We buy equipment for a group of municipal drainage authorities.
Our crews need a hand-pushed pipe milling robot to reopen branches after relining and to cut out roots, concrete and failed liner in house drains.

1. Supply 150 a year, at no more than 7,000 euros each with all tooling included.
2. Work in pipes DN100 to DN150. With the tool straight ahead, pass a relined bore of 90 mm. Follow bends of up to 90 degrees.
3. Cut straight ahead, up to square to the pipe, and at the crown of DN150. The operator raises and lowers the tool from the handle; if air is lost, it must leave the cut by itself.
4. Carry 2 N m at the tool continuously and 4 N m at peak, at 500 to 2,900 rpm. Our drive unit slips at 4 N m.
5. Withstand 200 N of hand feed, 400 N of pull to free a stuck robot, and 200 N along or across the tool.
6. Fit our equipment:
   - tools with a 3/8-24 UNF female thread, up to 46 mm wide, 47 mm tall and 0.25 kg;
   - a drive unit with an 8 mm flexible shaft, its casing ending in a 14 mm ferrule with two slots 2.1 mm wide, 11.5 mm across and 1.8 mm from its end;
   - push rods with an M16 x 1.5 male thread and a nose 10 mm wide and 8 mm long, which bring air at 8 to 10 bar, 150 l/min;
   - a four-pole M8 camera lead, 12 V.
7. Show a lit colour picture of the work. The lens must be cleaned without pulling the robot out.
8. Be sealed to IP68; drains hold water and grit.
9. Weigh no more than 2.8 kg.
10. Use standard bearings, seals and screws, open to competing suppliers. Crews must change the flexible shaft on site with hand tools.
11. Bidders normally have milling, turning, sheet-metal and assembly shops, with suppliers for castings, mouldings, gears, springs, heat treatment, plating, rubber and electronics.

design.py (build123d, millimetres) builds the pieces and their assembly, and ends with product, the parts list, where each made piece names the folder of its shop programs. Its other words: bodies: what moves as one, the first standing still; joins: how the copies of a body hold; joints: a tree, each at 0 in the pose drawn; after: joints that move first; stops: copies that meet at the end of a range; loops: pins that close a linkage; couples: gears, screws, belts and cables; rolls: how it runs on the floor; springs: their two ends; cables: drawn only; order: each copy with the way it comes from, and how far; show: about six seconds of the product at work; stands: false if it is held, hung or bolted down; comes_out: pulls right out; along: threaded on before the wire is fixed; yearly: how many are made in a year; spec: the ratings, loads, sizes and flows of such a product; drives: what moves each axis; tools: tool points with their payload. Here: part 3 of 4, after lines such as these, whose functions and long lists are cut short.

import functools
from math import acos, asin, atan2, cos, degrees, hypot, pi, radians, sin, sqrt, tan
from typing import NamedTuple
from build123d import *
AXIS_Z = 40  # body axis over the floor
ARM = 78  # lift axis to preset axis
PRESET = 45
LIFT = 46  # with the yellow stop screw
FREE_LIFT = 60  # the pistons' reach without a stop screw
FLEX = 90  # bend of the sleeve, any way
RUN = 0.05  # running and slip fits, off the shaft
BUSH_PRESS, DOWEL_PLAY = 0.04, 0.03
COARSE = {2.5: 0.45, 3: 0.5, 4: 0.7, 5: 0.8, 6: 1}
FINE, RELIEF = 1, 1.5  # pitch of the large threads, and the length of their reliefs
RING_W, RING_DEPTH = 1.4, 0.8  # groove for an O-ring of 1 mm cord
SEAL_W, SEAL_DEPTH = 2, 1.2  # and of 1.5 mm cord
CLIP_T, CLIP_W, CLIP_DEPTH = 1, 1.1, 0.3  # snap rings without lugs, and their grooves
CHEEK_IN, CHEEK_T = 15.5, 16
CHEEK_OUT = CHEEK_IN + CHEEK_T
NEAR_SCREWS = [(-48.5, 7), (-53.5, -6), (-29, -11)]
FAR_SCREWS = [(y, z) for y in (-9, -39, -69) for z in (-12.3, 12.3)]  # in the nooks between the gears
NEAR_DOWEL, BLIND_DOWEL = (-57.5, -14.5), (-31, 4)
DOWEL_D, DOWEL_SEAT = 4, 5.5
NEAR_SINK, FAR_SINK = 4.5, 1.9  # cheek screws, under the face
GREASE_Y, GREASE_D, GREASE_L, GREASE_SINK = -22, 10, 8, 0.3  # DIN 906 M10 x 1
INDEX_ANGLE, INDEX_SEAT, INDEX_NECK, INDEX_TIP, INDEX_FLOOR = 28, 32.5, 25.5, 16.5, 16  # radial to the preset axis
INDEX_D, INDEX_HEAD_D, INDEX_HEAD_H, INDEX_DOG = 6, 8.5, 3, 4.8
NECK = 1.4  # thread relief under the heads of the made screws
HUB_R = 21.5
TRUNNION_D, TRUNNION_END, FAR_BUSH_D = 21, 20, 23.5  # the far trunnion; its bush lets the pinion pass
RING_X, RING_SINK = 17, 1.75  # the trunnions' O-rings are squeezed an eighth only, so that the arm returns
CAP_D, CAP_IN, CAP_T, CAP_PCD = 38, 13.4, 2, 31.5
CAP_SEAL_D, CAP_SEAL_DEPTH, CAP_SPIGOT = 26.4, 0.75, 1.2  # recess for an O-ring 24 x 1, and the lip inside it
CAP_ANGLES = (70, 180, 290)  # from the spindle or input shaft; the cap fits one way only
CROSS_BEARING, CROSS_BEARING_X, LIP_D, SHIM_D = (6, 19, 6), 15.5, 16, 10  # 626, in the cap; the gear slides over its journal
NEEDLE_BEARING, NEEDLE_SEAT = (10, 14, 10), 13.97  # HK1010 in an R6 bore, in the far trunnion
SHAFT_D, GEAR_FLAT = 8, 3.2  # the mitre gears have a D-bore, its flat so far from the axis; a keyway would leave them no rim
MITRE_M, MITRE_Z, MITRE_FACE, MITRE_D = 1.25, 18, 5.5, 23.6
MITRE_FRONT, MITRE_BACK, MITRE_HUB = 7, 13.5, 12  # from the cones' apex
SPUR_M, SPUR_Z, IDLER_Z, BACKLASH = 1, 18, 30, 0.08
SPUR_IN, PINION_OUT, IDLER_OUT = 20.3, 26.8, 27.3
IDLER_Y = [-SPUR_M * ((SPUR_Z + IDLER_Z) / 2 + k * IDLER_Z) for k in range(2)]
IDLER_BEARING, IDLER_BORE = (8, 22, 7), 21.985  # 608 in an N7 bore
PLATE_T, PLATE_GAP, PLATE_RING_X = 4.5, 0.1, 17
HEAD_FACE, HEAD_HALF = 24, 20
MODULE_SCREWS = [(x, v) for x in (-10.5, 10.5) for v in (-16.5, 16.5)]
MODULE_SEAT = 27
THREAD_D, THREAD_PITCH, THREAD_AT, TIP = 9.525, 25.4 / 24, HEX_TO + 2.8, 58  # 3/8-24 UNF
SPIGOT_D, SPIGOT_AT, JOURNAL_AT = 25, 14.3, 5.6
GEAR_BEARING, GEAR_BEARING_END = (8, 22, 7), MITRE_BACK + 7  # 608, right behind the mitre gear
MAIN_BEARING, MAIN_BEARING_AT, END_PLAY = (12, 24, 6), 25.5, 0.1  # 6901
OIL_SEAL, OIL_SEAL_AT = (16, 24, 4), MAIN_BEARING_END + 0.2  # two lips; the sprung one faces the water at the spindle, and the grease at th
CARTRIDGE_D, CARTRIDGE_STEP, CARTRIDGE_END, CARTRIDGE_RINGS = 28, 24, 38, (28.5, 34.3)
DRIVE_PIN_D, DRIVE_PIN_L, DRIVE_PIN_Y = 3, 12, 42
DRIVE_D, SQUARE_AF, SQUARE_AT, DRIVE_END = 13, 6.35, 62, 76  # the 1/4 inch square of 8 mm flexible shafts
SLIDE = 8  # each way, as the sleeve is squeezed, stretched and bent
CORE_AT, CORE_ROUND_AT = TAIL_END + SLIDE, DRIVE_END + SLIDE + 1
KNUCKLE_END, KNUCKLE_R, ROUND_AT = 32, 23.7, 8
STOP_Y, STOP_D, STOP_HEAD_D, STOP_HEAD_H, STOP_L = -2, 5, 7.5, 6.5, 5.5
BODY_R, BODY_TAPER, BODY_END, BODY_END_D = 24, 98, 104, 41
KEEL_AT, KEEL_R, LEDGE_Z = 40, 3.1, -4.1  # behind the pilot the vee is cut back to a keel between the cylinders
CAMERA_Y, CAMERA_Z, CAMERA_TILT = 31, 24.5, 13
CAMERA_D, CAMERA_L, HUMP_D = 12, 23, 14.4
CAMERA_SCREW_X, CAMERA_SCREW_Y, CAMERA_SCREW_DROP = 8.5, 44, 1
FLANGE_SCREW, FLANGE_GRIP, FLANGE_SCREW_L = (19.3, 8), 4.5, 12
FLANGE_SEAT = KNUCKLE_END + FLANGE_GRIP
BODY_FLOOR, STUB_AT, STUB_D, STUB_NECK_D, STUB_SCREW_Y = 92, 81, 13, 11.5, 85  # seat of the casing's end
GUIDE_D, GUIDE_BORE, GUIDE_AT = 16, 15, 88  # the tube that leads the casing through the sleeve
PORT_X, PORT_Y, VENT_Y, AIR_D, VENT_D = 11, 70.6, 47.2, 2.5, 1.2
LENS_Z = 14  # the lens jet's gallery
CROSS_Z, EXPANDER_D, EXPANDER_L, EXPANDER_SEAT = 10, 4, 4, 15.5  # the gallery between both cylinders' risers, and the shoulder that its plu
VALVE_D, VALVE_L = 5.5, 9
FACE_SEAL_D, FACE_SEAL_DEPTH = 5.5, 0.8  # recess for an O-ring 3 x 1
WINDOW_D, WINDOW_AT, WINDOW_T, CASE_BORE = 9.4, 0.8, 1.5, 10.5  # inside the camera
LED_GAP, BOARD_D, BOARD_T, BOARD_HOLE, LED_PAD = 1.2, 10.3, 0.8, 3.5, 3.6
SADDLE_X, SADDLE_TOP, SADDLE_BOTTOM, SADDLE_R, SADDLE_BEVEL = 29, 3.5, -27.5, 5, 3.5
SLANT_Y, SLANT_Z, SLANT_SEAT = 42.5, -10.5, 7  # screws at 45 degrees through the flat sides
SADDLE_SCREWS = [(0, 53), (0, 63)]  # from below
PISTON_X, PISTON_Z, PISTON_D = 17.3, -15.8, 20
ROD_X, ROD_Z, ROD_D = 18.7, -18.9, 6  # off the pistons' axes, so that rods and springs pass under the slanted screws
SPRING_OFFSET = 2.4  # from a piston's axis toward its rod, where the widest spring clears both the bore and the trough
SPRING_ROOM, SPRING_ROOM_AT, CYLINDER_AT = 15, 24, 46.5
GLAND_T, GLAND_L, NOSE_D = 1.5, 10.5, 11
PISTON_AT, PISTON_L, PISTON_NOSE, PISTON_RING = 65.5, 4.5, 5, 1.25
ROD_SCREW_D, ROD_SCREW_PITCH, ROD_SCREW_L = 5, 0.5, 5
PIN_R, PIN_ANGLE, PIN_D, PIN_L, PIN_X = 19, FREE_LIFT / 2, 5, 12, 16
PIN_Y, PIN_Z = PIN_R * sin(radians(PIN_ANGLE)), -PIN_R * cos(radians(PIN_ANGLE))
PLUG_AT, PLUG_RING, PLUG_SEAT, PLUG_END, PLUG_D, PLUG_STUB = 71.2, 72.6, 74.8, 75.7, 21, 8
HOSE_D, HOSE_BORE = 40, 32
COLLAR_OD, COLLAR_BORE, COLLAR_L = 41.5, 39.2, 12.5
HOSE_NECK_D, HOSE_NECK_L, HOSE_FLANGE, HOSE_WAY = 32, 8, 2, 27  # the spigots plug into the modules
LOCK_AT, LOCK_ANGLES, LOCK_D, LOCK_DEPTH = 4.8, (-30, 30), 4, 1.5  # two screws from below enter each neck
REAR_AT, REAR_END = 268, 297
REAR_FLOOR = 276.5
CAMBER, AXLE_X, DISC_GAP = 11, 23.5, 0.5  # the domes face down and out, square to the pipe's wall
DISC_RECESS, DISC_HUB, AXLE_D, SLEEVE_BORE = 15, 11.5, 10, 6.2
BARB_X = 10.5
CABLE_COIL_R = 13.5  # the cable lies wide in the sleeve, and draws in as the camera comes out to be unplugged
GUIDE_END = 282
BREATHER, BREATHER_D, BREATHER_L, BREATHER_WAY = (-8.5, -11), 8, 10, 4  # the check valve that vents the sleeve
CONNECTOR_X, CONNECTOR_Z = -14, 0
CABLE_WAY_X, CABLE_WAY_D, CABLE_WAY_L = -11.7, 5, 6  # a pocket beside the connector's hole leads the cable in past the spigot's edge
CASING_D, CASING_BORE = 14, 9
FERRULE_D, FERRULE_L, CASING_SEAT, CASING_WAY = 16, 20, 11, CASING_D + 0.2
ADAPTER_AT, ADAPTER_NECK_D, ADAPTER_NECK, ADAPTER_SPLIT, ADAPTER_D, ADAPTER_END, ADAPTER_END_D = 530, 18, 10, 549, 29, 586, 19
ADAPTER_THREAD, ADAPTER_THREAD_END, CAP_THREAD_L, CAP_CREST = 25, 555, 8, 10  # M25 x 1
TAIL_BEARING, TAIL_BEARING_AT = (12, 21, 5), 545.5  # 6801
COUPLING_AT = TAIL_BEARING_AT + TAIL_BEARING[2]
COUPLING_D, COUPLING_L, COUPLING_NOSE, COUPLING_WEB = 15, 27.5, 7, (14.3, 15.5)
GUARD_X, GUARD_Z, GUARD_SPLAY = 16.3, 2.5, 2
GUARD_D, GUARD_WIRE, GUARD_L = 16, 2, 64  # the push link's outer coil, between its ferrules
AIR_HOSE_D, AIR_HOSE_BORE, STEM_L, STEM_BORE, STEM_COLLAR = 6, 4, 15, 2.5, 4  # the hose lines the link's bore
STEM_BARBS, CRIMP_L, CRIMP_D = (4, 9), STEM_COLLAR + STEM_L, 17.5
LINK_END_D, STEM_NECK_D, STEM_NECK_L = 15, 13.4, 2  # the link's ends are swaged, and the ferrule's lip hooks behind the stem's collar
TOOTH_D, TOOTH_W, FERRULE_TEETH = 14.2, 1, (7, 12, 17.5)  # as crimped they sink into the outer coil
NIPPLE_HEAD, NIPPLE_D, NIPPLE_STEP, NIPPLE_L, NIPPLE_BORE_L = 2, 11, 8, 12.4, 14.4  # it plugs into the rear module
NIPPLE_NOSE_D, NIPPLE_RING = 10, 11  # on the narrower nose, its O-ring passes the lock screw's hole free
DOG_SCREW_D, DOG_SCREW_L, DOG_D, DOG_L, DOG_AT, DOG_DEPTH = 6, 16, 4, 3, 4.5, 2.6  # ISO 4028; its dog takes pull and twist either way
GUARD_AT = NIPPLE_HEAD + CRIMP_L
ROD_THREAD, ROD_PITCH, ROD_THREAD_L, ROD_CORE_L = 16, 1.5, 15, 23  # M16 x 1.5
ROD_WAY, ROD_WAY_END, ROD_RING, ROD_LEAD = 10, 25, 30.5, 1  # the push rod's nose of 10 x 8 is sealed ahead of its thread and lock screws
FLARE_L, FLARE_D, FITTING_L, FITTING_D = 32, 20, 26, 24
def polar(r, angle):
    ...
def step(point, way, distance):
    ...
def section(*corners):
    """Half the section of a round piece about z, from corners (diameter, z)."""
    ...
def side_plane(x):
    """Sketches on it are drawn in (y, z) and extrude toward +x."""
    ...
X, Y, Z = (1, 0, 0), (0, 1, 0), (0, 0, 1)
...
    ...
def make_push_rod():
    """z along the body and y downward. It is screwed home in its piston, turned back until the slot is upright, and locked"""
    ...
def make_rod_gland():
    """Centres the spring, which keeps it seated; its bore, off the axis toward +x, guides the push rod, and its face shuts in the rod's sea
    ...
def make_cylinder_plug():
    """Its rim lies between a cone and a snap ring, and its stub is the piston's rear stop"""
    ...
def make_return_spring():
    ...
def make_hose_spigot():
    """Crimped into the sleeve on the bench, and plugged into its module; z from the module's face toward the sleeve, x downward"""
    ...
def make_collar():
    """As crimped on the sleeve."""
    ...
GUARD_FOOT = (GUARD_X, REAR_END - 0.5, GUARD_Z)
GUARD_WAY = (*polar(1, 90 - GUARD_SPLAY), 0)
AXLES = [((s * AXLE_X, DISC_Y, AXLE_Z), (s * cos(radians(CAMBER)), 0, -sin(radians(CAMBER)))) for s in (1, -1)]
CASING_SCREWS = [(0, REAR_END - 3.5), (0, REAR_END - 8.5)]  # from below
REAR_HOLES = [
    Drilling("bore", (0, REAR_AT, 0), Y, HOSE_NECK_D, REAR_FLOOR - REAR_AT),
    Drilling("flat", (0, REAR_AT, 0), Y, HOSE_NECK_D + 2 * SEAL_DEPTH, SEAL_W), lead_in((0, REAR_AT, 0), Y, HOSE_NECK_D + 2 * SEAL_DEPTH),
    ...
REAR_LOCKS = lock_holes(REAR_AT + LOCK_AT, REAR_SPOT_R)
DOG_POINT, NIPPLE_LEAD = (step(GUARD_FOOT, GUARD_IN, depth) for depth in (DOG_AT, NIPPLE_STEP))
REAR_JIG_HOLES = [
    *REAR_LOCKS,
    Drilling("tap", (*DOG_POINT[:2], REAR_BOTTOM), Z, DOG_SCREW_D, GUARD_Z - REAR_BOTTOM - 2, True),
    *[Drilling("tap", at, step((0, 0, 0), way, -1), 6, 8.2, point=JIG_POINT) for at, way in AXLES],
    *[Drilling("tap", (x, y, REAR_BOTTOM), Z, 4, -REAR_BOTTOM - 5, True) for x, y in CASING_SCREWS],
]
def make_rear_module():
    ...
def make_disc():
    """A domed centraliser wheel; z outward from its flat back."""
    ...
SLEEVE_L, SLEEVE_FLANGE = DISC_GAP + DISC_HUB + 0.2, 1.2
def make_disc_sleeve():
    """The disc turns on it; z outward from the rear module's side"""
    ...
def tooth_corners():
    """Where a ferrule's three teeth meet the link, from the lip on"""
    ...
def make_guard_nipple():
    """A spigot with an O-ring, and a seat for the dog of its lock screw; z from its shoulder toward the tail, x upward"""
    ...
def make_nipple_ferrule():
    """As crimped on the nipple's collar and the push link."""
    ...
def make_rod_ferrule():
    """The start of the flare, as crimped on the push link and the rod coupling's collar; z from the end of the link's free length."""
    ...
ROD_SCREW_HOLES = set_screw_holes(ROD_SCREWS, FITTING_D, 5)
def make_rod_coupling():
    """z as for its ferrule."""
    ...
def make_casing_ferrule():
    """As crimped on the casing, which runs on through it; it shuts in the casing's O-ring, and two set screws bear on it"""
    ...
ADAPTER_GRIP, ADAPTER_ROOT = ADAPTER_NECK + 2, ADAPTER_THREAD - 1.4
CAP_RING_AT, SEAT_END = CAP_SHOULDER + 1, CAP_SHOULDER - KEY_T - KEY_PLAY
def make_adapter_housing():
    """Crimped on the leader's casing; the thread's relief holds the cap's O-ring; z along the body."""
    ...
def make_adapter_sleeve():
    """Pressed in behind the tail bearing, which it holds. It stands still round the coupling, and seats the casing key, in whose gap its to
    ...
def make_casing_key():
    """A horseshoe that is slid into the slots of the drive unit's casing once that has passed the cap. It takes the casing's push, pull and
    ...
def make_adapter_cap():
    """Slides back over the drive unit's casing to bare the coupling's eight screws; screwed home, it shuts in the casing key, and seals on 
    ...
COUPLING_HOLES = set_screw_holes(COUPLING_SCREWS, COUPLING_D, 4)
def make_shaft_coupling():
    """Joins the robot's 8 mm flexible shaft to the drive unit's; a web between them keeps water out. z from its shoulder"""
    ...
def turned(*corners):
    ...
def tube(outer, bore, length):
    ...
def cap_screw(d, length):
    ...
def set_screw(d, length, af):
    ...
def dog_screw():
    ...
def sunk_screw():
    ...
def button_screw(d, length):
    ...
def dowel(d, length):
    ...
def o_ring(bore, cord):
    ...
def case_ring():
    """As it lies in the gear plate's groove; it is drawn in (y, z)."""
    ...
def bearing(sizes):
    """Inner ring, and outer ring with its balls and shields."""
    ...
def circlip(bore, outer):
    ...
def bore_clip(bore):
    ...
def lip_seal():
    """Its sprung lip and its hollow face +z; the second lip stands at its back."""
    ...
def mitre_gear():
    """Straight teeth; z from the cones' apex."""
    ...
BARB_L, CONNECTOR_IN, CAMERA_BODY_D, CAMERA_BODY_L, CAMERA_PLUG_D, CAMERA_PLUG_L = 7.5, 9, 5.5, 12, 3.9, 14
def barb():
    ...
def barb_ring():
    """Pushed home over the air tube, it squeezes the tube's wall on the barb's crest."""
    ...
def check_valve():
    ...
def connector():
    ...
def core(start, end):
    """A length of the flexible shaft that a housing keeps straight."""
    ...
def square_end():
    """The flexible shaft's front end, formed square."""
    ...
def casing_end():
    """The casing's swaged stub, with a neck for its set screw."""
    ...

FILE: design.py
def push_link():
    end = [(LINK_END_D / 2, -STEM_L), *[(d / 2, z - CRIMP_L) for d, z in tooth_corners()]]
    bore, valley = AIR_HOSE_D / 2, TOOTH_D / 2
    with BuildPart() as link:
        with BuildSketch(Plane.XZ):
            with BuildLine():
                Polyline(*end[::-1], (bore, -STEM_L), (bore, GUARD_L + STEM_L), *[(r, GUARD_L - z) for r, z in end])
                for z in range(0, GUARD_L, GUARD_WIRE):
                    ThreePointArc((valley, z), (GUARD_D / 2, z + GUARD_WIRE / 2), (valley, z + GUARD_WIRE))
            make_face()
        revolve(axis=Axis.Z)
    return link.part


def camera():
    """z from the LED board's back; its lens looks through the board."""
    lens = -BOARD_T - LED_GAP + 0.1
    return turned((0, lens), (BOARD_HOLE - 0.1, lens), (BOARD_HOLE - 0.1, 0), (CAMERA_BODY_D, 0), (CAMERA_BODY_D, CAMERA_BODY_L), (0, CAMERA_BODY_L))


def thermal_pad():
    """As it lies between camera and insert, clear of the board's leads."""
    with BuildPart() as pad:
        revolve(Rot(0, 0, 35) * section((CAMERA_BODY_D, 1), (INSERT_BORE + 0.3, 1), (INSERT_BORE + 0.3, CAMERA_BODY_L - 1), (CAMERA_BODY_D, CAMERA_BODY_L - 1)), Axis.Z, 110)
    return pad.part


BODY = Pos(0, 0, AXIS_Z)
HEAD = BODY * Pos(0, -ARM, 0) * Rot(90 - PRESET, 0, 0)
SPINDLE_WAY = (0, *polar(1, 180 - PRESET))
FLEX_Y = (BODY_END + REAR_AT) / 2
CASING_FROM, CASING_TO = BODY_END, REAR_AT  # between them, shaft and casing bend with the sleeve
SPINDLE_TURN = (180 / MITRE_Z - PRESET) % (360 / MITRE_Z) - 180 / MITRE_Z  # brings its teeth into mesh
SIDES = (1, -1)


def placed(at, way, x_dir=None):
    return BODY * Location(Plane(at, z_dir=way, x_dir=x_dir))


def across(x, y, z, side):
    """z of the piece toward that side, x of the piece forward."""
    return placed((x, y, z), (side, 0, 0), NY)


def world(point):
    return [round(v, 3) for v in step(point, Z, AXIS_Z)]


def back(way):
    return [-v for v in way]


if __name__ == "__main__":
    INPUT = placed((0, 0, 0), Y, X)
    STACKS = (INPUT, HEAD)
    HALF_TOOTH = Rot(0, 0, 180 / MITRE_Z)
    PINIONS = (across(0, 0, 0, -1), across(0, -ARM, 0, -1) * Rot(0, 0, 180 / SPUR_Z))
    MITRES = (INPUT * HALF_TOOTH, *[place * Rot(180, 0, 0) for place in PINIONS], HEAD * Rot(0, 0, SPINDLE_TURN))
    CAPS = (placed((0, 0, 0), X, Y), placed((0, -ARM, 0), X, SPINDLE_WAY))
    FAR = [across(0, y, 0, -1) for y, _ in PIVOTS]
    IDLERS = [across(0, y, 0, -1) * Rot(0, 0, (k + 1) % 2 * 180 / IDLER_Z) for k, y in enumerate(IDLER_Y)]
    CYLINDER = [placed((x, 0, z), Y, (u - x, 0, v - z)) for (x, z), (u, v) in zip(CYLINDERS, RODS)]
    ROD = [placed((x, 0, z), Y, X) for x, z in RODS]
    FLANGE = [*[placed((s * FLANGE_SCREW[0], FLANGE_SEAT, FLANGE_SCREW[1]), Y) for s in SIDES], placed(LUG_SEAT, LUG_OUT)]
    CAMERA = placed(CAMERA_FRONT, CAMERA_WAY, X)
    ENDS = (placed((0, BODY_END, 0), Y, NZ), placed((0, REAR_AT, 0), NY, NZ))
    WHEELS = [placed(at, way) for at, way in AXLES]
    GUARD = placed(GUARD_FOOT, GUARD_WAY, Z)
    ROD_END = GUARD * Pos(0, 0, GUARD_AT + GUARD_L)
    COUPLING = INPUT * Pos(0, 0, COUPLING_AT)
    BARBS = (placed((PORT_X, BODY_FLOOR, 0), Y), placed((BARB_X, REAR_FLOOR, GUARD_Z), NY, Z))

    def sunk_in(hole, depth):
        """Where a set screw's top lies."""
        return Location(Plane(step(hole.at, hole.along, depth), z_dir=back(hole.along)))

    near_bush, far_bush, cap, pinion, idler, idler_axle = make_near_bush(), make_far_bush(), make_trunnion_cap(), make_pinion_shaft(), make_idler(), make_idler_axle()
    piston, rod, gland, plug, spring = make_piston(), make_push_rod(), make_rod_gland(), make_cylinder_plug(), make_return_spring()
    spigot, collar, disc, disc_sleeve = make_hose_spigot(), make_collar(), make_disc(), make_disc_sleeve()
    cross_inner, cross_outer = bearing(CROSS_BEARING)
    idler_inner, idler_outer = bearing(IDLER_BEARING)
    gear_inner, gear_outer = bearing(GEAR_BEARING)
    main_inner, main_outer = bearing(MAIN_BEARING)
    tail_inner, tail_outer = bearing(TAIL_BEARING)
    mitre, seal, fitting, clamp = mitre_gear(), lip_seal(), barb(), barb_ring()
    m4x20, m4x10, m3x8, m3x12, sunk = cap_screw(4, 20), cap_screw(4, 10), cap_screw(3, 8), cap_screw(3, FLANGE_SCREW_L), sunk_screw()
    button, small_button = button_screw(6, 20), button_screw(3, 14)
    m4x3, m4x4, m4x6, m4x8, m3x3 = set_screw(4, 3, 2), set_screw(4, 4, 2), set_screw(4, 6, 2), set_screw(4, 8, 2), set_screw(3, 3, 1.5)

    assembly = Compound(children=[
        BODY * make_knuckle(),  # Knuckle-1
        BODY * make_camera_module(),  # Camera module-1
        BODY * make_piston_module(),  # Piston module-1
        BODY * make_near_cheek(),  # Near cheek-1
        BODY * make_far_cheek(),  # Far cheek-1
        BODY * make_centre_block(),  # Centre block-1
        BODY * Location(side_plane(-PLATE_RING_X - SEAL_W / 2)) * case_ring(),  # Case O-ring-1
        *[place * Pos(0, 0, CHEEK_IN) * near_bush for place in CAPS],  # Near bush
        *[place * Pos(0, 0, CHEEK_IN) * far_bush for place in FAR],  # Far bush
        *[place * Pos(0, 0, RING_X + RING_W / 2) * o_ring(22, 1) for place in CAPS],  # Near pivot O-ring
        *[place * Pos(0, 0, RING_X + RING_W / 2) * o_ring(19, 1) for place in FAR],  # Far pivot O-ring
        *[across(CHEEK_OUT - NEAR_SINK, y, z, 1) * m4x20 for y, z in NEAR_SCREWS],  # Cheek screw, thread lock
        *[across(FAR_SINK - CHEEK_OUT, y, z, -1) * small_button for y, z in FAR_SCREWS],  # Case screw, thread lock
        across(CHEEK_IN - DOWEL_SEAT, *NEAR_DOWEL, 1) * dowel(DOWEL_D, 20),  # Cheek dowel-1
        across(CHEEK_IN - DOWEL_SEAT, *BLIND_DOWEL, 1) * dowel(DOWEL_D, 10),  # Blind dowel-1
        *[across(s * PIN_X, PIN_Y, PIN_Z, s) * dowel(PIN_D, PIN_L) for s in SIDES],  # Thrust pin
        across(CHEEK_OUT - GREASE_SINK, GREASE_Y, 0, 1) * set_screw(GREASE_D, GREASE_L, 5),  # Grease plug-1
        placed(step((0, -ARM, 0), INDEX_WAY, INDEX_SEAT), INDEX_WAY) * make_index_screw(),  # Index screw-1

        placed((0, STOP_Y, STOP_SEAT_Z), Z) * make_stop_screw(),  # Stop screw-1
        HEAD * make_head(),  # Head-1
        HEAD * make_output_housing(),  # Output housing-1
        HEAD * Pos(0, 0, HEAD_FACE - FACE_SEAL_DEPTH / 2) * o_ring(SPIGOT_D, 1),  # Output O-ring-1
        *[HEAD * Pos(x, v, MODULE_SEAT) * m3x8 for x, v in MODULE_SCREWS],  # Output screw, thread lock
        *[place * cap for place in CAPS],  # Trunnion cap
        *[place * Pos(0, 0, CAP_IN - CAP_SEAL_DEPTH / 2) * o_ring(24, 1) for place in CAPS],  # Cap O-ring
        *[place * Pos(*polar(CAP_PCD / 2, a), CAP_IN + CAP_T) * sunk for place in CAPS for a in CAP_ANGLES],  # Cap screw, thread lock
        INPUT * make_input_cartridge(),  # Input cartridge-1
        *[INPUT * Pos(0, 0, at + RING_W / 2) * o_ring(CARTRIDGE_D - RING_DEPTH - 1, 1) for at in CARTRIDGE_RINGS],  # Cartridge O-ring
        MITRES[0] * make_input_shaft(),  # Input shaft-1
        MITRES[0] * make_drive_sleeve(),  # Drive sleeve-1
        MITRES[0] * Location(Plane((-DRIVE_PIN_L / 2, 0, DRIVE_PIN_Y), z_dir=X)) * dowel(DRIVE_PIN_D, DRIVE_PIN_L),  # Drive pin-1
        *[place * pinion for place in PINIONS],  # Pinion shaft
        MITRES[3] * make_spindle(),  # Spindle-1
        *[place * mitre for place in MITRES],  # Mitre gear
        *[place * Pos(0, 0, MITRE_BACK) * tube(SHIM_D, CROSS_BEARING[0] + 0.1, CROSS_BEARING_X - MITRE_BACK) for place in CAPS],  # Shim
        *[place * Pos(0, 0, CROSS_BEARING_X) * cross_inner for place in CAPS],  # Cross bearing inner
        *[place * Pos(0, 0, CROSS_BEARING_X) * cross_outer for place in CAPS],  # Cross bearing outer
        *[place * Pos(0, 0, CROSS_BEARING_X - CLIP_T) * bore_clip(CROSS_BEARING[1]) for place in CAPS],  # Cap circlip
        *[place * Pos(0, 0, TRUNNION_END - NEEDLE_BEARING[2]) * tube(NEEDLE_BEARING[1], NEEDLE_BEARING[0] + 0.04, NEEDLE_BEARING[2]) for place in FAR],  # Needle bearing
        *[place * idler for place in IDLERS],  # Idler
        *[place * idler_axle for place in IDLERS],  # Idler axle
        *[place * Pos(0, 0, SPUR_IN) * idler_inner for place in IDLERS],  # Idler bearing inner
        *[place * Pos(0, 0, SPUR_IN) * idler_outer for place in IDLERS],  # Idler bearing outer
        *[place * Pos(0, 0, MITRE_BACK) * gear_inner for place in STACKS],  # Gear bearing inner
        *[place * Pos(0, 0, MITRE_BACK) * gear_outer for place in STACKS],  # Gear bearing outer
        *[place * Pos(0, 0, MAIN_BEARING_AT) * main_inner for place in STACKS],  # Main bearing inner
        *[place * Pos(0, 0, MAIN_BEARING_AT) * main_outer for place in STACKS],  # Main bearing outer
        *[place * Pos(0, 0, GEAR_BEARING_END) * bore_clip(GEAR_BEARING[1]) for place in STACKS],  # Bore circlip
        INPUT * Pos(0, 0, OIL_SEAL_AT + OIL_SEAL[2]) * Rot(180, 0, 0) * seal,  # Lip seal-1
        HEAD * Pos(0, 0, OIL_SEAL_AT) * seal,  # Lip seal-2
        *[place * m3x12 for place in FLANGE],  # Flange screw, thread lock
        *[placed(step((s * SADDLE_X, SLANT_Y, SLANT_Z), way, SLANT_SEAT), back(way)) * m3x8 for s, way in SLANT_WAYS.items()],  # Slant screw, thread lock
        *[placed((x, y, SADDLE_SEAT), NZ) * m4x10 for x, y in SADDLE_SCREWS],  # Saddle screw, thread lock
        *[place * Pos(0, 0, PISTON_AT) * piston for place in CYLINDER],  # Piston
        *[place * rod for place in ROD],  # Push rod, thread lock
        *[place * Pos(SPRING_OFFSET, 0, SPRING_ROOM_AT) * gland for place in CYLINDER],  # Rod gland
        *[place * Pos(0, 0, WIPER_AT + SEAL_W / 2) * o_ring(ROD_D, 1.5) for place in ROD],  # Rod wiper
        *[place * Pos(SPRING_OFFSET, 0, SPRING_ROOM_AT + GLAND_T) * spring for place in CYLINDER],  # Return spring
        *[place * plug for place in CYLINDER],  # Cylinder plug
        *[place * Pos(0, 0, PLUG_END) * bore_clip(PLUG_D) for place in CYLINDER],  # Plug circlip
        *[place * Pos(0, 0, PISTON_AT + PISTON_RING + SEAL_W / 2) * o_ring(17.5, 1.5) for place in CYLINDER],  # Piston O-ring
        *[place * Pos(0, 0, PLUG_RING + RING_W / 2) * o_ring(19, 1) for place in CYLINDER],  # Plug O-ring
        placed((-EXPANDER_SEAT, PORT_Y, CROSS_Z), NX) * dowel(EXPANDER_D + BUSH_PRESS, EXPANDER_L),  # Gallery plug-1
        *[placed((x, y, LEDGE_Z - FACE_SEAL_DEPTH / 2), Z) * o_ring(3, 1) for x, y, _ in PORTS],  # Port O-ring
        placed((PORT_X, KNUCKLE_END + FACE_SEAL_DEPTH / 2, LENS_Z), Y) * o_ring(3, 1),  # Jet O-ring-1
        placed((PORT_X, KNUCKLE_END + FACE_SEAL_DEPTH, LENS_Z), Y) * tube(VALVE_D, 2, VALVE_L),  # Relief valve-1
        *[place * fitting for place in BARBS],  # Barb
        *[place * clamp for place in BARBS],  # Barb ring
        CAMERA * make_camera_case(),  # Camera case-1
        CAMERA * Pos(0, 0, WINDOW_AT) * turned((0, 0), (CASE_BORE - 0.2, 0, 0.2), (CASE_BORE - 0.2, WINDOW_T), (0, WINDOW_T)),  # Window-1
        CAMERA * Pos(0, 0, WINDOW_AT + WINDOW_T) * make_window_ring(),  # Window ring-1
        CAMERA * Pos(0, 0, BOARD_AT) * Rot(0, 180, 0) * make_led_board(),  # LED board-1
        CAMERA * Pos(0, 0, BOARD_AT) * camera(),  # Camera-1
        CAMERA * Pos(0, 0, BOARD_AT) * make_camera_insert(),  # Camera insert-1
        *[CAMERA * Pos(0, 0, BOARD_AT) * Rot(0, 0, a) * thermal_pad() for a in (0, 180)],  # Thermal pad
        CAMERA * Pos(0, 0, BOARD_AT + INSERT_FLOOR) * dowel(CAMERA_PLUG_D, CAMERA_PLUG_L),  # Camera plug-1
        CAMERA * Pos(0, 0, CAMERA_L - FACE_SEAL_DEPTH / 2) * o_ring(6, 1),  # Camera O-ring-1
        placed(((CAMERA_D - RUN) / 2 + 3, CAMERA_SCREW_Y, CAMERA_SCREW_Z), X) * m3x3,  # Camera set screw, thread lock-1
        MITRES[0] * square_end(),  # Flexible shaft end-1
        INPUT * core(CASING_TO, COUPLING_AT + COUPLING_WEB[0]),  # Flexible shaft leader-1
        INPUT * casing_end(),  # Casing end-1
        placed((0, STUB_SCREW_Y, -STUB_NECK_D / 2 - 8), NZ) * m4x8,  # Stub set screw, thread lock-1
        *[place * spigot for place in ENDS],  # Hose spigot
        *[place * Pos(0, 0, -SEAL_W / 2) * o_ring(31.5, 1.5) for place in ENDS],  # Spigot O-ring
        *[BODY * sunk_in(h, hypot(h.at[0], h.at[2]) - HOSE_NECK_D / 2 + LOCK_DEPTH - 6) * m4x6 for h in FRONT_LOCKS + REAR_LOCKS],  # Spigot screw, thread lock
        *[place * collar for place in ENDS],  # Collar
        ENDS[0] * Pos(0, 0, HOSE_FLANGE) * tube(HOSE_D, HOSE_BORE, REAR_AT - BODY_END - 2 * HOSE_FLANGE),  # Sleeve-1
        INPUT * Pos(0, 0, GUIDE_AT) * tube(GUIDE_D, GUIDE_BORE, CASING_FROM - GUIDE_AT),  # Guide tube front-1
        INPUT * Pos(0, 0, CASING_TO) * tube(GUIDE_D, GUIDE_BORE, GUIDE_END - CASING_TO),  # Guide tube rear-1
        BODY * make_rear_module(),  # Rear module-1
        placed((BREATHER[0], REAR_END, BREATHER[1]), NY) * check_valve(),  # Check valve-1
        *[place * Pos(0, 0, DISC_GAP) * disc for place in WHEELS],  # Disc
        *[place * tube(16, AXLE_D + 0.1, DISC_GAP) for place in WHEELS],  # Disc washer
        *[place * disc_sleeve for place in WHEELS],  # Disc sleeve
        *[place * Pos(0, 0, SLEEVE_L + SLEEVE_FLANGE) * button for place in WHEELS],  # Disc screw, thread lock
        placed((CONNECTOR_X, REAR_END, CONNECTOR_Z), Y, Z) * connector(),  # Camera connector-1
        INPUT * Pos(0, 0, CASING_TO) * tube(CASING_D, CASING_BORE, ADAPTER_AT + ADAPTER_GRIP - CASING_TO),  # Leader casing-1
        INPUT * Pos(0, 0, REAR_END - CASING_SEAT) * make_casing_ferrule(),  # Casing ferrule-1
        INPUT * Pos(0, 0, REAR_END - CASING_SEAT - RING_W / 2) * o_ring(CASING_D, 1),  # Ferrule O-ring-1
        *[placed((x, y, -(FERRULE_D - 0.1) / 2 - 8), NZ) * m4x8 for x, y in CASING_SCREWS],  # Casing set screw, thread lock
        INPUT * make_adapter_housing(),  # Adapter housing-1
        INPUT * make_adapter_sleeve(),  # Adapter sleeve-1
        INPUT * Pos(0, 0, SEAT_END) * make_casing_key(),  # Casing key-1
        INPUT * make_adapter_cap(),  # Adapter cap-1
        INPUT * Pos(0, 0, ADAPTER_SPLIT + RELIEF / 2) * o_ring(23.5, 1),  # Adapter O-ring-1
        INPUT * Pos(0, 0, CAP_RING_AT + RING_W / 2) * o_ring(CASING_D, 1),  # Mouth O-ring-1
        INPUT * Pos(0, 0, TAIL_BEARING_AT) * tail_inner,  # Tail bearing inner-1
        INPUT * Pos(0, 0, TAIL_BEARING_AT) * tail_outer,  # Tail bearing outer-1
        COUPLING * make_shaft_coupling(),  # Shaft coupling-1
        COUPLING * Pos(0, 0, -TAIL_BEARING[2] - CLIP_T) * circlip(TAIL_BEARING[0] - 2 * CLIP_DEPTH, 14.4),  # Shaft circlip-1
        *[COUPLING * sunk_in(h, (COUPLING_D - SHAFT_D) / 2 - 3) * m4x3 for h in COUPLING_HOLES],  # Shaft set screw, thread lock
        GUARD * make_guard_nipple(),  # Guard nipple-1
        GUARD * Pos(0, 0, RING_W / 2 - NIPPLE_RING) * o_ring(8.5, 1),  # Nipple O-ring-1
        placed(step(DOG_POINT, NZ, NIPPLE_D / 2 - DOG_DEPTH + DOG_SCREW_L), NZ) * dog_screw(),  # Nipple screw, thread lock-1
        GUARD * Pos(0, 0, NIPPLE_HEAD) * make_nipple_ferrule(),  # Nipple ferrule-1
        GUARD * Pos(0, 0, GUARD_AT) * push_link(),  # Push link-1
        GUARD * Pos(0, 0, GUARD_AT - STEM_L) * tube(AIR_HOSE_D, AIR_HOSE_BORE, GUARD_L + 2 * STEM_L),  # Air hose-1
        ROD_END * make_rod_ferrule(),  # Rod ferrule-1
        ROD_END * make_rod_coupling(),  # Rod coupling-1
        ROD_END * Pos(0, 0, ROD_RING + SEAL_W / 2) * o_ring(9.5, 1.5),  # Rod O-ring-1
        *[ROD_END * sunk_in(h, 0) * m4x4 for h in ROD_SCREW_HOLES],  # Rod set screw, thread lock
    ])


def copies(name, *numbers):
    return [f"{name}-{n}" for n in numbers]


def made(folder, material, finish, **more):
    return {"folder": folder, "material": material, "finish": finish, **more}


def crimped(folder, **more):
    return made(folder, "stainless steel 304", "stainless steel", set=True, **more)


def bought(name, finish="stainless steel", **more):
    return {"bought": name, "finish": finish, **more}


def snap_ring(name, grams, material="spring steel"):
    return bought(name, "steel", material=material, grams=grams, flexible=True)


def thread(male, d, pitch, start, end):
    return {"male": male, "d": d, "pitch": pitch, "from": list(start), "to": list(end)}


def axial(male, d, pitch, z0, z1):
    return thread(male, d, pitch, (0, 0, z0), (0, 0, z1))


def tapped(drillings):
    return [thread(False, h.d, h.pitch, h.at, step(h.at, h.along, h.depth)) for h in drillings if h.kind == "tap"]


def put(names, way=None, travel=0, **more):
    names = [names] if isinstance(names, str) else names
    return {"put": names, **({"from": list(way), "travel": travel} if way else {}), **more}


def rings(kind, n):
    return [f"{kind} bearing outer-{n}", f"{kind} bearing inner-{n}"]


def stack_steps(n, housing, shaft, gear, out):
    """The input cartridge or the output module. Each inner ring is pressed or backed by a tube, so that no force passes the balls."""
    return [
        put(housing), put(f"Bore circlip-{n}", back(out), 10), put(rings("Main", n), out, 14), put(f"Lip seal-{n}", out, 8), put(shaft, out, 36),
        put(rings("Gear", n), back(out), 16), put(f"Mitre gear-{gear}", back(out), 10)]


def gearbox_steps(n, housing):
    """Built on the bench: the pinion stands on an anvil while the mitre gear and the cap's bearing, by its inner ring, are pressed on."""
    return [
        {"group": f"cap {n}", "steps": [
            put(f"Trunnion cap-{n}"), put(rings("Cross", n), NX, 10), put(f"Cap circlip-{n}", NX, 4), put(f"Near pivot O-ring-{n}", X, 6), put(f"Cap O-ring-{n}", NX, 3)]},
        {"group": f"gearbox {n}", "steps": [
            put(housing), put([f"Needle bearing-{n}", f"Far pivot O-ring-{n}"], NX, 12), put(f"Pinion shaft-{n}", NX, 44), put(f"Mitre gear-{n + 1}", X, 16), put(f"Shim-{n}", X, 10),
            put(f"@cap {n}", X, 12), put(copies("Cap screw, thread lock", 3 * n - 2, 3 * n - 1, 3 * n), X, 8)]}]


def cylinder_groups(n):
    return [{"group": f"piston {n}", "steps": [put(f"Piston-{n}"), put(f"Piston O-ring-{n}", Y, 6)]},
            {"group": f"plug {n}", "steps": [put(f"Cylinder plug-{n}"), put(f"Plug O-ring-{n}", NY, 5)]}]


def cylinder_steps(n):
    """Gland and piston go in over a guide pin that stands in the push rod's hole, which clocks them."""
    return [*[put(name, Y, 62) for name in (f"Rod wiper-{n}", f"Rod gland-{n}", f"Return spring-{n}", f"@piston {n}", f"@plug {n}", f"Plug circlip-{n}")],
            put(f"Push rod, thread lock-{n}", NY, 55)]


def screwed_in(name, drillings, first, travel, frame=Plane.XY):
    """A step for each set screw, along its hole; the drillings are given in the frame."""
    return [put(f"{name}-{n}", frame.from_local_coords(tuple(back(h.along))), travel) for n, h in enumerate(drillings, first)]


def hinge(name, on, moves, at, axis, **more):
    return {"name": name, "type": "hinge", "on": on, "moves": moves, "at": world(at), "axis": list(axis), **more}


def couple(follows, drive, ratio, *between):
    return {"follows": follows, "drive": drive, "ratio": ratio, "between": list(between)}


def cable(d, finish, *points):
    return {"d": d, "finish": finish, "through": [[body, world(at), list(way)] for body, at, way in points]}


def spiral(start, end, r):
    """Two loose turns of radius r round the guide tube, from (x, z) at the sleeve's rear to (x, z) at its front, eased in at both ends.
    Bending doesn't change their length, and unwound they give slack to connect the rear module."""
    first, last = (degrees(atan2(z, x)) for x, z in (start, end))
    turn, rise, points = (last + 720 - first) / 8, (SLEEVE_TO - SLEEVE_FROM) / 9, []
    for k in range(1, 9):
        (x, z), y = polar(r, first + turn * (k - 0.5)), SLEEVE_TO - rise * k
        points.append(("tail" if y > FLEX_Y else "body", (x, y, z), step((0, 0, 0), (-z * radians(turn), -rise, x * radians(turn)), 1)))
    return [("tail", (start[0], SLEEVE_TO, start[1]), NY), *points, ("body", (end[0], SLEEVE_FROM, end[1]), NY)]


def in_camera(x, depth):
    return step((x, CAMERA_Y, CAMERA_Z), CAMERA_WAY, depth)


AL, SS, HARD_SS, SHAFT_STEEL, GEAR_STEEL = "aluminium 6061-T6", "stainless steel 303", "stainless steel 420", "alloy steel 42CrMo4", "case-hardening steel 16MnCr5"
BRIGHT, BLACK, RUBBER = "aluminium", "black anodised", "black rubber"
NBR = {"material": "rubber NBR"}
AIR_BAR, JET_BAR, PEAK_BAR = 7.5, 9.5, 10  # in the cylinders as the lens jet opens, and while it blows at the highest supply; that supply
SEAL_DRAG, SPRING_FORCE = 12, 55  # newtons on each piston, at mid stroke
AIR_FORCE, PEAK_AIR_FORCE = (round(pi / 4 * PISTON_D ** 2 * bar / 10 - SEAL_DRAG) for bar in (AIR_BAR, JET_BAR))
LIFT_STROKE, FREE_STROKE = (round(PIN_Y + PIN_R * sin(radians(lift - PIN_ANGLE)), 1) for lift in (LIFT, FREE_LIFT))
HAND = 200  # newtons through the push rods; twice that to pull a stuck robot back
TOOL_POINT = world(step((0, -ARM, 0), SPINDLE_WAY, TIP - 2))
INDEX_OUT, STOP_OUT = 13 * 360, 40 * 360  # both are then out of their threads, and lifted clear
FLEXIBLE_SHAFT = "flexible shaft 8 x 510, wound wire core, one end formed 6.35 square"
CASING = "flexible shaft casing 14 x 9 x 461, steel spiral in rubber, with one swaged stub"
GUIDE_TUBE = "spiral-cut PTFE tube 16 x 15 x 194"
BARBED_FITTING = "barbed fitting M3 with slide-on clamp ring, for 4 mm tube"
GEARBOX = ["Trunnion cap", "Cap O-ring", "Cap circlip", "Near pivot O-ring", "Far pivot O-ring", "Cross bearing outer", "Needle bearing",
           "Gear bearing outer", "Main bearing outer", "Bore circlip", "Lip seal"]
CAMERA_PIECES = ["Camera case-1", "Window-1", "Window ring-1", "LED board-1", "Camera-1", "Thermal pad-1", "Thermal pad-2", "Camera insert-1", "Camera plug-1"]
CAMERA_BACK, CAMERA_PLUG_AT = BOARD_AT + CAMERA_BODY_L, BOARD_AT + INSERT_FLOOR
SLEEVE_FROM, SLEEVE_TO = BODY_END + COLLAR_L, REAR_AT - COLLAR_L
DRIVE_PIN_WAY = (cos(pi / MITRE_Z), 0, -sin(pi / MITRE_Z))

product = {
    "name": "Hand-pushed pipe milling robot DN100-150",
    "yearly": 150,
    "pieces": {
        "Knuckle": made("knuckle", AL, BLACK, threads=tapped(KNUCKLE_HOLES + KNUCKLE_JIG_HOLES)),
        "Camera module": made("camera_module", AL, BRIGHT, threads=tapped(CAMERA_MODULE_HOLES + CAMERA_JIG_HOLES)),
        "Piston module": made("piston_module", AL, BRIGHT),
        "Near cheek": made("near_cheek", AL, BRIGHT),
        "Far cheek": made("far_cheek", AL, BRIGHT),
        "Centre block": made("centre_block", AL, BLACK, threads=tapped(BLOCK_HOLES)),
        "Near bush": made("near_bush", "phosphor bronze", "bronze"),
        "Far bush": made("far_bush", "phosphor bronze", "bronze"),
        "Index screw": made("index_screw", HARD_SS, "blackened steel", threads=[axial(True, INDEX_D, COARSE[INDEX_D], INDEX_NECK - INDEX_SEAT, -NECK)]),
        "Stop screw": made("stop_screw", SHAFT_STEEL, "brass", threads=[axial(True, STOP_D, COARSE[STOP_D], -STOP_L, -NECK)]),
        "Head": made("head", AL, BLACK),
        "Output housing": made("output_housing", AL, BLACK),
        "Trunnion cap": made("trunnion_cap", SS, "stainless steel"),
        "Input cartridge": made("input_cartridge", AL, BRIGHT),
        "Input shaft": made("input_shaft", HARD_SS, "stainless steel"),
        "Drive sleeve": made("drive_sleeve", SHAFT_STEEL, "blackened steel"),
        "Pinion shaft": made("pinion_shaft", GEAR_STEEL, "steel"),
        "Spindle": made("spindle", HARD_SS, "stainless steel", threads=[axial(True, THREAD_D, THREAD_PITCH, THREAD_AT, TIP)]),
        "Idler": made("idler", GEAR_STEEL, "steel"),
        "Idler axle": made("idler_axle", SHAFT_STEEL, "steel"),
        "Piston": made("piston", "phosphor bronze", "bronze", threads=tapped([PISTON_HOLE])),
        "Push rod, thread lock": made("push_rod", HARD_SS, "stainless steel", threads=[axial(True, ROD_SCREW_D, ROD_SCREW_PITCH, ROD_SHOULDER + NECK, ROD_SHOULDER + ROD_SCREW_L)]),
        "Rod gland": made("rod_gland", "phosphor bronze", "bronze"),
        "Return spring": made("return_spring", "spring steel", "steel"),
        "Cylinder plug": made("cylinder_plug", SS, "stainless steel"),
        "Camera case": made("camera_case", SS, "blackened steel"),
        "Window ring": made("window_ring", "acetal (POM)", "black plastic"),
        "Camera insert": made("camera_insert", AL, BLACK),
        "LED board": made("led_board", "FR4", "white plastic"),
        "Hose spigot": made("hose_spigot", AL, BRIGHT),
        "Collar": crimped("collar"),
        "Rear module": made("rear_module", AL, BRIGHT, threads=tapped(REAR_HOLES + REAR_JIG_HOLES)),
        "Disc": made("disc", AL, BRIGHT),
        "Disc sleeve": made("disc_sleeve", "phosphor bronze", "blackened bronze"),
        "Casing ferrule": crimped("casing_ferrule"),
        "Adapter housing": crimped("adapter_housing", threads=[axial(True, ADAPTER_THREAD, FINE, ADAPTER_SPLIT + RELIEF, ADAPTER_THREAD_END)]),
        "Adapter sleeve": made("adapter_sleeve", SS, "stainless steel"),
        "Adapter cap": made("adapter_cap", SS, "blackened steel", threads=[axial(False, ADAPTER_THREAD, FINE, ADAPTER_SPLIT + RELIEF, ADAPTER_SPLIT + CAP_THREAD_L)]),
        "Shaft coupling": made("shaft_coupling", SS, "stainless steel"),
        "Guard nipple": made("guard_nipple", SS, "stainless steel"),
        "Nipple ferrule": crimped("nipple_ferrule"),
        "Rod ferrule": crimped("rod_ferrule"),
        "Casing key": made("casing_key", "stainless steel 304", "stainless steel"),
        "Rod coupling": made("rod_coupling", SS, "stainless steel", threads=[axial(False, ROD_THREAD, ROD_PITCH, FLARE_L + FITTING_L, FLARE_L + FITTING_L - ROD_THREAD_L), *tapped(ROD_SCREW_HOLES)]),
        # All screws are stainless. Their thread lock also seals; it is a nylon patch on those that the user turns
        "Cheek screw, thread lock": bought("ISO4762 M4x20"),
        "Case screw, thread lock": bought("ISO7380 M3x14"),  # with a sealing ring under the head
        "Saddle screw, thread lock": bought("ISO4762 M4x10"),
        "Flange screw, thread lock": bought("ISO4762 M3x12 A4-80"),  # drawn to 1,800 N
        "Slant screw, thread lock": bought("ISO4762 M3x8"),
        "Output screw, thread lock": bought("ISO4762 M3x8", "blackened steel"),
        "Cap screw, thread lock": bought("ISO10642 M2.5x6"),
        "Disc screw, thread lock": bought("ISO7380 M6x20"),
        "Shaft set screw, thread lock": bought("ISO4026 M4x3"),
        "Spigot screw, thread lock": bought("ISO4026 M4x6"),
        "Stub set screw, thread lock": bought("ISO4026 M4x8"),
        "Rod set screw, thread lock": bought("ISO4026 M4x4"),
        "Casing set screw, thread lock": bought("ISO4026 M4x8"),
        "Camera set screw, thread lock": bought("ISO4026 M3x3"),
        "Nipple screw, thread lock": bought("dog point set screw ISO 4028 M6 x 16", material="stainless steel 304", grams=2.6,
                                            threads=[axial(True, DOG_SCREW_D, COARSE[DOG_SCREW_D], 0, DOG_L + 1 - DOG_SCREW_L)]),
        "Gallery plug": bought("ball expander plug 4 x 4", material=SS, grams=0.4),
        "Grease plug": bought("screw plug DIN 906 M10x1", material="stainless steel 304", grams=4, threads=[axial(True, GREASE_D, FINE, 0, -GREASE_L)]),
        "Cheek dowel": bought("ISO2338 4x20"),
        "Blind dowel": bought("ISO2338 4x10"),
        "Thrust pin": bought("hardened stainless dowel pin ISO 8734 5 x 12", material=HARD_SS, grams=1.8),
        "Drive pin": bought("ISO2338 3x12"),
        "Mitre gear": bought("mitre gear module 1.25, 18 teeth, face 5.5, case-hardened and lapped, with a D-bore 8 H6 x 7.2", "steel", material=GEAR_STEEL, grams=11),
        "Shim": bought("shim ring 6 x 10 x 2, chosen to set the backlash", "steel", material="spring steel", grams=0.8),
        "Disc washer": bought("stainless shim ring DIN 988 10 x 16 x 0.5", material="stainless steel 304", grams=0.5),
        "Needle bearing": bought("drawn cup needle roller bearing HK1010", "steel", material="bearing steel 100Cr6", grams=4.1),
        "Cross bearing inner": bought("BEARING 626"),  # open, so that the grease passes
        "Cross bearing outer": bought("BEARING 626"),
        "Idler bearing inner": bought("BEARING 608"),
        "Idler bearing outer": bought("BEARING 608"),
        "Gear bearing inner": bought("BEARING 608"),
        "Gear bearing outer": bought("BEARING 608"),
        "Main bearing inner": bought("BEARING 6901"),  # stainless, with two rubber seals
        "Main bearing outer": bought("BEARING 6901"),
        "Tail bearing inner": bought("BEARING 6801"),  # stainless, with two rubber seals
        "Tail bearing outer": bought("BEARING 6801"),
        "Shaft circlip": snap_ring("shaft snap ring without lugs SW 12", 0.4),
        "Cap circlip": snap_ring("bore snap ring without lugs SB 19", 0.7),
        "Plug circlip": snap_ring("stainless bore snap ring without lugs SB 21", 0.8, "stainless spring steel 301"),
        "Bore circlip": snap_ring("bore snap ring without lugs SB 22", 0.8),
        "Lip seal": bought("rotary shaft seal 16x24x4 NBR, two lips, stainless spring", RUBBER, grams=2, **NBR),
        "Case O-ring": bought("O-ring 75 x 1.5 NBR", RUBBER, grams=0.5, **NBR),

        "Near pivot O-ring": bought("ORING 22x1", RUBBER, **NBR),
        "Far pivot O-ring": bought("ORING 19x1", RUBBER, **NBR),
        "Cap O-ring": bought("ORING 24x1", RUBBER, **NBR),
        "Output O-ring": bought("ORING 25x1", RUBBER, **NBR),
        "Cartridge O-ring": bought("ORING 26x1", RUBBER, **NBR),
        "Piston O-ring": bought("ORING 17.5x1.5", RUBBER, **NBR),
        "Plug O-ring": bought("ORING 19x1", RUBBER, **NBR),
        "Rod wiper": bought("ORING 6x1.5", RUBBER, **NBR),
        "Spigot O-ring": bought("ORING 31.5x1.5", RUBBER, **NBR),
        "Ferrule O-ring": bought("ORING 14x1", RUBBER, **NBR),
        "Mouth O-ring": bought("ORING 14x1", RUBBER, **NBR),
        "Adapter O-ring": bought("ORING 23.5x1", RUBBER, **NBR),
        "Nipple O-ring": bought("ORING 8.5x1", RUBBER, **NBR),
        "Rod O-ring": bought("ORING 9.5x1.5", RUBBER, **NBR),
        "Camera O-ring": bought("ORING 6x1", RUBBER, **NBR),
        "Port O-ring": bought("ORING 3x1", RUBBER, **NBR),
        "Jet O-ring": bought("ORING 3x1", RUBBER, **NBR),
        "Relief valve": bought("press-in relief valve cartridge 5.5 mm, opens at 7.5 bar", material=SS, grams=1.2),
        "Check valve": bought("press-in check valve cartridge 8 mm, soft seat, opens outward at 0.3 bar", material=SS, grams=2.5),
        "Barb": bought(BARBED_FITTING, material=SS, grams=0.6, threads=[axial(True, 3, 0.5, 0, -3)]),
        "Barb ring": bought(BARBED_FITTING, material=SS, grams=0.1),
        "Window": bought("sapphire window 10.3 x 1.5", "clear", material="glass", grams=0.5),
        "Camera": bought("colour camera module 5.5 mm, PAL video, 12 V 0.6 W", "black plastic", grams=1),
        "Thermal pad": bought("self-adhesive thermal gap pad 7 x 10 x 2, 3 W/mK", "light grey rubber", material="silicone", grams=0.4),
        "Camera plug": bought("keyed nano circular plug and socket 3.9 x 14, 4 poles", "black plastic", grams=0.4),
        "Camera connector": bought("panel plug M8, 4 poles, IP68, keyed", material="stainless steel 303", grams=6, threads=[axial(True, 8, 1, 0, -6)]),
        "Guide tube front": bought(GUIDE_TUBE, "white plastic", material="PTFE", grams=0.9, flexible=True),
        "Guide tube rear": bought(GUIDE_TUBE, "white plastic", material="PTFE", grams=0.8, flexible=True),
        "Flexible shaft end": bought(FLEXIBLE_SHAFT, "steel", material="spring steel", grams=15),
        "Flexible shaft leader": bought(FLEXIBLE_SHAFT, "steel", material="spring steel", grams=90),
        "Casing end": bought(CASING, "steel", material="mild steel S235", grams=9),
        # The link bends round the pipe's corners, and takes the push rods' push, pull and twist either way; its layers lock on each other
        "Push link": bought("hollow flexible shaft 16 x 6 x 94, three counter-wound layers of five wires, ends swaged to 15", material="stainless spring steel 301", grams=100),
        "Air hose": bought("polyurethane air tube 6 x 4", "blue plastic", material="TPU", grams=1.8),
        "Leader casing": bought(CASING, "dark grey rubber", material="rubber NBR", grams=70),
        "Sleeve": bought("rubber hose 40 x 32 with wire helix and braid, bend radius 85", RUBBER, material="rubber CR", grams=135),
    },
    "bodies": {
        "tail": ["Rear module-1"],
        "body": ["Knuckle-1", "Camera module-1", "Piston module-1", "Input cartridge-1", "Gallery plug-1", "Relief valve-1", "Jet O-ring-1", "Barb-1", "Barb ring-1",
                 *[f"{name}-1" for name in GEARBOX], *copies("Cap screw, thread lock", 1, 2, 3), *copies("Flange screw, thread lock", 1, 2, 3), *copies("Port O-ring", 1, 2, 3, 4),
                 *[f"{name}-{n}" for n in (1, 2) for name in (
                     "Cartridge O-ring", "Slant screw, thread lock", "Saddle screw, thread lock", "Spigot screw, thread lock",
                     "Rod gland", "Rod wiper", "Return spring", "Cylinder plug", "Plug O-ring", "Plug circlip")],
                 *CAMERA_PIECES, "Camera O-ring-1", "Camera set screw, thread lock-1", "Guide tube front-1", "Casing end-1", "Stub set screw, thread lock-1", "Hose spigot-1", "Spigot O-ring-1", "Collar-1"],
        "arm": ["Near cheek-1", "Far cheek-1", "Centre block-1", "Case O-ring-1", "Cheek dowel-1", "Blind dowel-1", "Grease plug-1",
                *copies("Cheek screw, thread lock", 1, 2, 3), *copies("Case screw, thread lock", *range(1, 7)),
                *[f"{name}-{n}" for n in (1, 2) for name in ("Near bush", "Far bush", "Thrust pin", "Idler axle", "Idler bearing inner")]],
        "index screw": ["Index screw-1"],
        "stop screw": ["Stop screw-1"],
        "head": ["Head-1", "Output housing-1", "Output O-ring-1", *copies("Output screw, thread lock", 1, 2, 3, 4), *[f"{name}-2" for name in GEARBOX], *copies("Cap screw, thread lock", 4, 5, 6)],
        "leader": ["Shaft coupling-1", "Flexible shaft leader-1", *copies("Shaft set screw, thread lock", *range(1, 9)), "Tail bearing inner-1", "Shaft circlip-1"],
        "input shaft": ["Input shaft-1", "Mitre gear-1", "Gear bearing inner-1", "Main bearing inner-1", "Drive sleeve-1", "Drive pin-1"],
        "shaft end": ["Flexible shaft end-1"],
        **{body: [f"Pinion shaft-{n}", f"Mitre gear-{n + 1}", f"Shim-{n}", f"Cross bearing inner-{n}"] for n, body in enumerate(("lift shaft", "head shaft"), 1)},
        **{f"idler {n}": [f"Idler-{n}", f"Idler bearing outer-{n}"] for n in (1, 2)},
        "spindle": ["Spindle-1", "Mitre gear-4", "Gear bearing inner-2", "Main bearing inner-2"],
        **{f"piston {n}": [f"Piston-{n}", f"Push rod, thread lock-{n}", f"Piston O-ring-{n}"] for n in (1, 2)},
        **{f"disc {n}": [f"Disc-{n}"] for n in (1, 2)},
    },
    "joins": [
        *[[pin, "Centre block-1", "press"] for pin in ("Cheek dowel-1", "Blind dowel-1")],
        ["Thrust pin-1", "Near cheek-1", "press"], ["Thrust pin-2", "Far cheek-1", "press"],
        *[j for n, box in enumerate(("Knuckle-1", "Head-1"), 1) for j in (
            [f"Near bush-{n}", "Near cheek-1", "press"], [f"Far bush-{n}", "Centre block-1", "press"], [f"Needle bearing-{n}", box, "press"],
            [f"Cross bearing inner-{n}", f"Pinion shaft-{n}", "press"], [f"Cap circlip-{n}", f"Trunnion cap-{n}", "snap"],
            [f"Idler axle-{n}", "Centre block-1", "press"], [f"Idler bearing outer-{n}", f"Idler-{n}", "press"], [f"Plug circlip-{n}", "Piston module-1", "snap"])],
        *[[f"Mitre gear-{n}", shaft, "press"] for n, shaft in enumerate(("Input shaft-1", "Pinion shaft-1", "Pinion shaft-2", "Spindle-1"), 1)],
        *[j for n, (housing, shaft) in enumerate((("Input cartridge-1", "Input shaft-1"), ("Output housing-1", "Spindle-1")), 1) for j in (
            [f"Bore circlip-{n}", housing, "snap"], [f"Lip seal-{n}", housing, "press"], [f"Gear bearing inner-{n}", shaft, "press"], [f"Main bearing inner-{n}", shaft, "press"])],
        ["Input cartridge-1", "Knuckle-1", "glue"], ["Drive pin-1", "Input shaft-1", "press"], ["Relief valve-1", "Camera module-1", "press"], ["Gallery plug-1", "Camera module-1", "press"],
        ["Check valve-1", "Rear module-1", "press"], ["Guide tube front-1", "Camera module-1", "press"], *[[f"Barb ring-{n}", f"Barb-{n}", "clamp"] for n in (1, 2)],
        ["Window-1", "Camera case-1", "glue"], ["Camera insert-1", "Camera case-1", "glue"], ["LED board-1", "Camera insert-1", "glue"], ["Camera-1", "LED board-1", "glue"],
        ["Camera plug-1", "Camera insert-1", "glue"], *[[f"Thermal pad-{n}", "Camera-1", "glue"] for n in (1, 2)],
        *[j for n in (1, 2) for j in ([f"Collar-{n}", "Sleeve-1", "crimp"], ["Sleeve-1", f"Hose spigot-{n}", "crimp"])],
        ["Casing ferrule-1", "Leader casing-1", "crimp"], ["Adapter housing-1", "Leader casing-1", "crimp"], ["Tail bearing outer-1", "Adapter housing-1", "press"],
        ["Adapter sleeve-1", "Adapter housing-1", "press"], ["Tail bearing inner-1", "Shaft coupling-1", "press"], ["Shaft circlip-1", "Shaft coupling-1", "snap"],
        *[j for ferrule, stem in (("Nipple ferrule-1", "Guard nipple-1"), ("Rod ferrule-1", "Rod coupling-1")) for j in (
            [ferrule, stem, "crimp"], [ferrule, "Push link-1", "crimp"], ["Air hose-1", stem, "crimp"])],
    ],
    "joints": [
        hinge("flex", "tail", "body", (0, FLEX_Y, 0), Z, range=[-FLEX, FLEX], flexes="Sleeve-1"),
        {"name": "stop", "type": "screw", "on": "body", "moves": "stop screw", "at": world((0, STOP_Y, HUB_R)), "axis": list(Z), "pitch": COARSE[STOP_D], "range": [0, STOP_OUT], "comes_out": True},
        # The yellow stop screw ends the lift at 46; a black one with a wider head ends it at 35
        # With neither, the pistons end it at 60
        hinge("lift", "body", "arm", (0, 0, 0), NX, range=[0, FREE_LIFT], after={"stop": STOP_OUT}),
        {"name": "index", "type": "screw", "on": "arm", "moves": "index screw", "at": world((0, -ARM, 0)), "axis": list(INDEX_WAY), "pitch": COARSE[INDEX_D], "range": [0, INDEX_OUT], "comes_out": True},
        hinge("preset", "arm", "head", (0, -ARM, 0), NX, range=[-PRESET, 90 - PRESET], after={"index": INDEX_OUT}, holds_by=["Index screw-1", "Head-1"]),
        hinge("drive", "tail", "leader", (0, COUPLING_AT, 0), NY),
        hinge("input shaft", "body", "input shaft", (0, MAIN_BEARING_AT, 0), NY),
        {"name": "sliding end", "type": "slide", "on": "input shaft", "moves": "shaft end", "at": world((0, SQUARE_AT, 0)), "axis": list(Y), "range": [-SLIDE, DRIVE_END - CORE_AT + 1], "comes_out": True},
        hinge("lift shaft", "body", "lift shaft", (0, 0, 0), X),
        *[hinge(f"idler {n}", "arm", f"idler {n}", (-SPUR_IN, y, 0), X) for n, y in enumerate(IDLER_Y, 1)],
        hinge("head shaft", "head", "head shaft", (0, -ARM, 0), X),
        hinge("spindle", "head", "spindle", step((0, -ARM, 0), SPINDLE_WAY, MAIN_BEARING_AT), SPINDLE_WAY),
        *[{"name": f"piston {n}", "type": "slide", "on": "body", "moves": f"piston {n}", "at": world((x, PISTON_AT, z)), "axis": list(NY), "range": [0, FREE_STROKE], "after": {"stop": STOP_OUT}} for n, (x, z) in enumerate(CYLINDERS, 1)],
        *[hinge(f"disc {n}", "tail", f"disc {n}", at, way) for n, (at, way) in enumerate(AXLES, 1)],
    ],
    "stops": [*[{"joint": f"piston {n}", "at": at, "between": [f"Piston-{n}", end]} for n in (1, 2) for at, end in ((0, f"Cylinder plug-{n}"), (FREE_STROKE, "Piston module-1"))],
              {"joint": "sliding end", "at": -SLIDE, "between": ["Flexible shaft end-1", "Input shaft-1"]}],
    "loops": [{"between": [f"piston {n}", "arm"], "type": "slot", "along": list(Z), "at": world((x, PIN_Y, PIN_Z)), "axis": list(X)} for n, (x, _) in enumerate(RODS, 1)],
    "couples": [
        {"follows": "input shaft", "drive": "drive", "ratio": 1, "cable": True},  # the flexible shaft turns in its casing, and isn't pulled
        couple("lift shaft", "input shaft", 1, "Mitre gear-2", "Mitre gear-1"),
        couple("idler 1", "lift shaft", -SPUR_Z / IDLER_Z, "Idler-1", "Pinion shaft-1"),
        couple("idler 2", "idler 1", -1, "Idler-2", "Idler-1"),
        couple("head shaft", "idler 2", -IDLER_Z / SPUR_Z, "Pinion shaft-2", "Idler-2"),
        couple("spindle", "head shaft", -1, "Mitre gear-4", "Mitre gear-3"),
    ],
    "springs": [{"copy": f"Return spring-{n}", "from": ["body", world((x, SPRING_ROOM_AT + GLAND_T, z))], "to": [f"piston {n}", world((x, PISTON_AT, z))]} for n, (x, z) in enumerate(SPRINGS, 1)],
    # The whole cutting torque acts on the arm, against the lift: at 7.5 bar the pistons give 5.7 N m or more up to the stop screw, and vented the springs draw it back with 1 N m or more.
    # The spindle's motor stands outside the pipe, and turns the joint "drive" through the shaft coupling.
    "drives": [{"joint": f"piston {n}", "by": ["Piston module-1", f"Piston-{n}"], "rated": AIR_FORCE - SPRING_FORCE, "peak": PEAK_AIR_FORCE - SPRING_FORCE, "speed": 10} for n in (1, 2)],
    "tools": [{"on": "Spindle-1", "at": TOOL_POINT, "payload_kg": 0.25}],  # the largest tool, 46 x 47
    # Supplies, all from the drive unit and the handle, where the valve, the hold-to-run switch and the emergency stop are:
    #   torque, 2 N m lasting and 4 at peak (1.2 kW), at 500 to 2,900 rpm: shaft coupling, flexible shaft, drive sleeve, input shaft
    #   air, 8 to 10 bar and 150 l/min: rod coupling, air hose, rear module, air tube, both cylinders and the lens jet; what leaks into the sleeve leaves by the check valve
    #   12 V, 0.1 A: camera connector (12 V, ground, video, screen), camera cable, camera plug, camera (50 mA), two leads, LED board (9 mA)
    "cables": [
        cable(GUIDE_D, "white plastic", ("leader", (0, CASING_TO, 0), NY), ("tail", (0, SLEEVE_TO, 0), NY), ("body", (0, SLEEVE_FROM, 0), NY), ("input shaft", (0, CASING_FROM, 0), NY)),
        cable(4, "blue plastic", ("tail", (BARB_X, REAR_FLOOR - 3, GUARD_Z), NY), *spiral((BARB_X, GUARD_Z), (PORT_X, 0), PORT_X), ("body", (PORT_X, BODY_FLOOR + 3, 0), NY)),
        cable(3, RUBBER, ("tail", (CONNECTOR_X, REAR_END - CONNECTOR_IN, CONNECTOR_Z), NY), ("tail", (CABLE_WAY_X, REAR_AT + HOSE_NECK_L, CONNECTOR_Z), (1, -6, 0)),
              *spiral((-BARB_X, GUARD_Z), polar(PORT_X, 110), CABLE_COIL_R),
              ("body", in_camera(0, (BODY_FLOOR - CAMERA_Y) / CAMERA_WAY[1]), back(CAMERA_WAY)), ("body", in_camera(0, CAMERA_PLUG_AT + CAMERA_PLUG_L), back(CAMERA_WAY))),
        cable(3, RUBBER, *[("body", in_camera(0, at), back(CAMERA_WAY)) for at in (CAMERA_PLUG_AT, CAMERA_BACK)]),
        *[cable(0.6, colour, ("body", in_camera(s * 2.2, CAMERA_BACK), CAMERA_WAY), ("body", in_camera(s * 2.9, CAMERA_BACK + 1.6), (s, 0, 0)),
                ("body", in_camera(s * LED_PAD, CAMERA_BACK - 1), back(CAMERA_WAY)), ("body", in_camera(s * LED_PAD, BOARD_AT), back(CAMERA_WAY)))
          for s, colour in zip(SIDES, ("red plastic", "black plastic"))],
    ],
    "rolls": {"along": list(NY), "wheels": [[f"disc {n}", f"Disc-{n}"] for n in (1, 2)]},
    "order": [
        {"group": "input", "steps": [
            *stack_steps(1, "Input cartridge-1", "Input shaft-1", 1, Y), put(copies("Cartridge O-ring", 1, 2), Y, 22), put("Drive sleeve-1", Y, 12), put("Drive pin-1", DRIVE_PIN_WAY, 14)]},
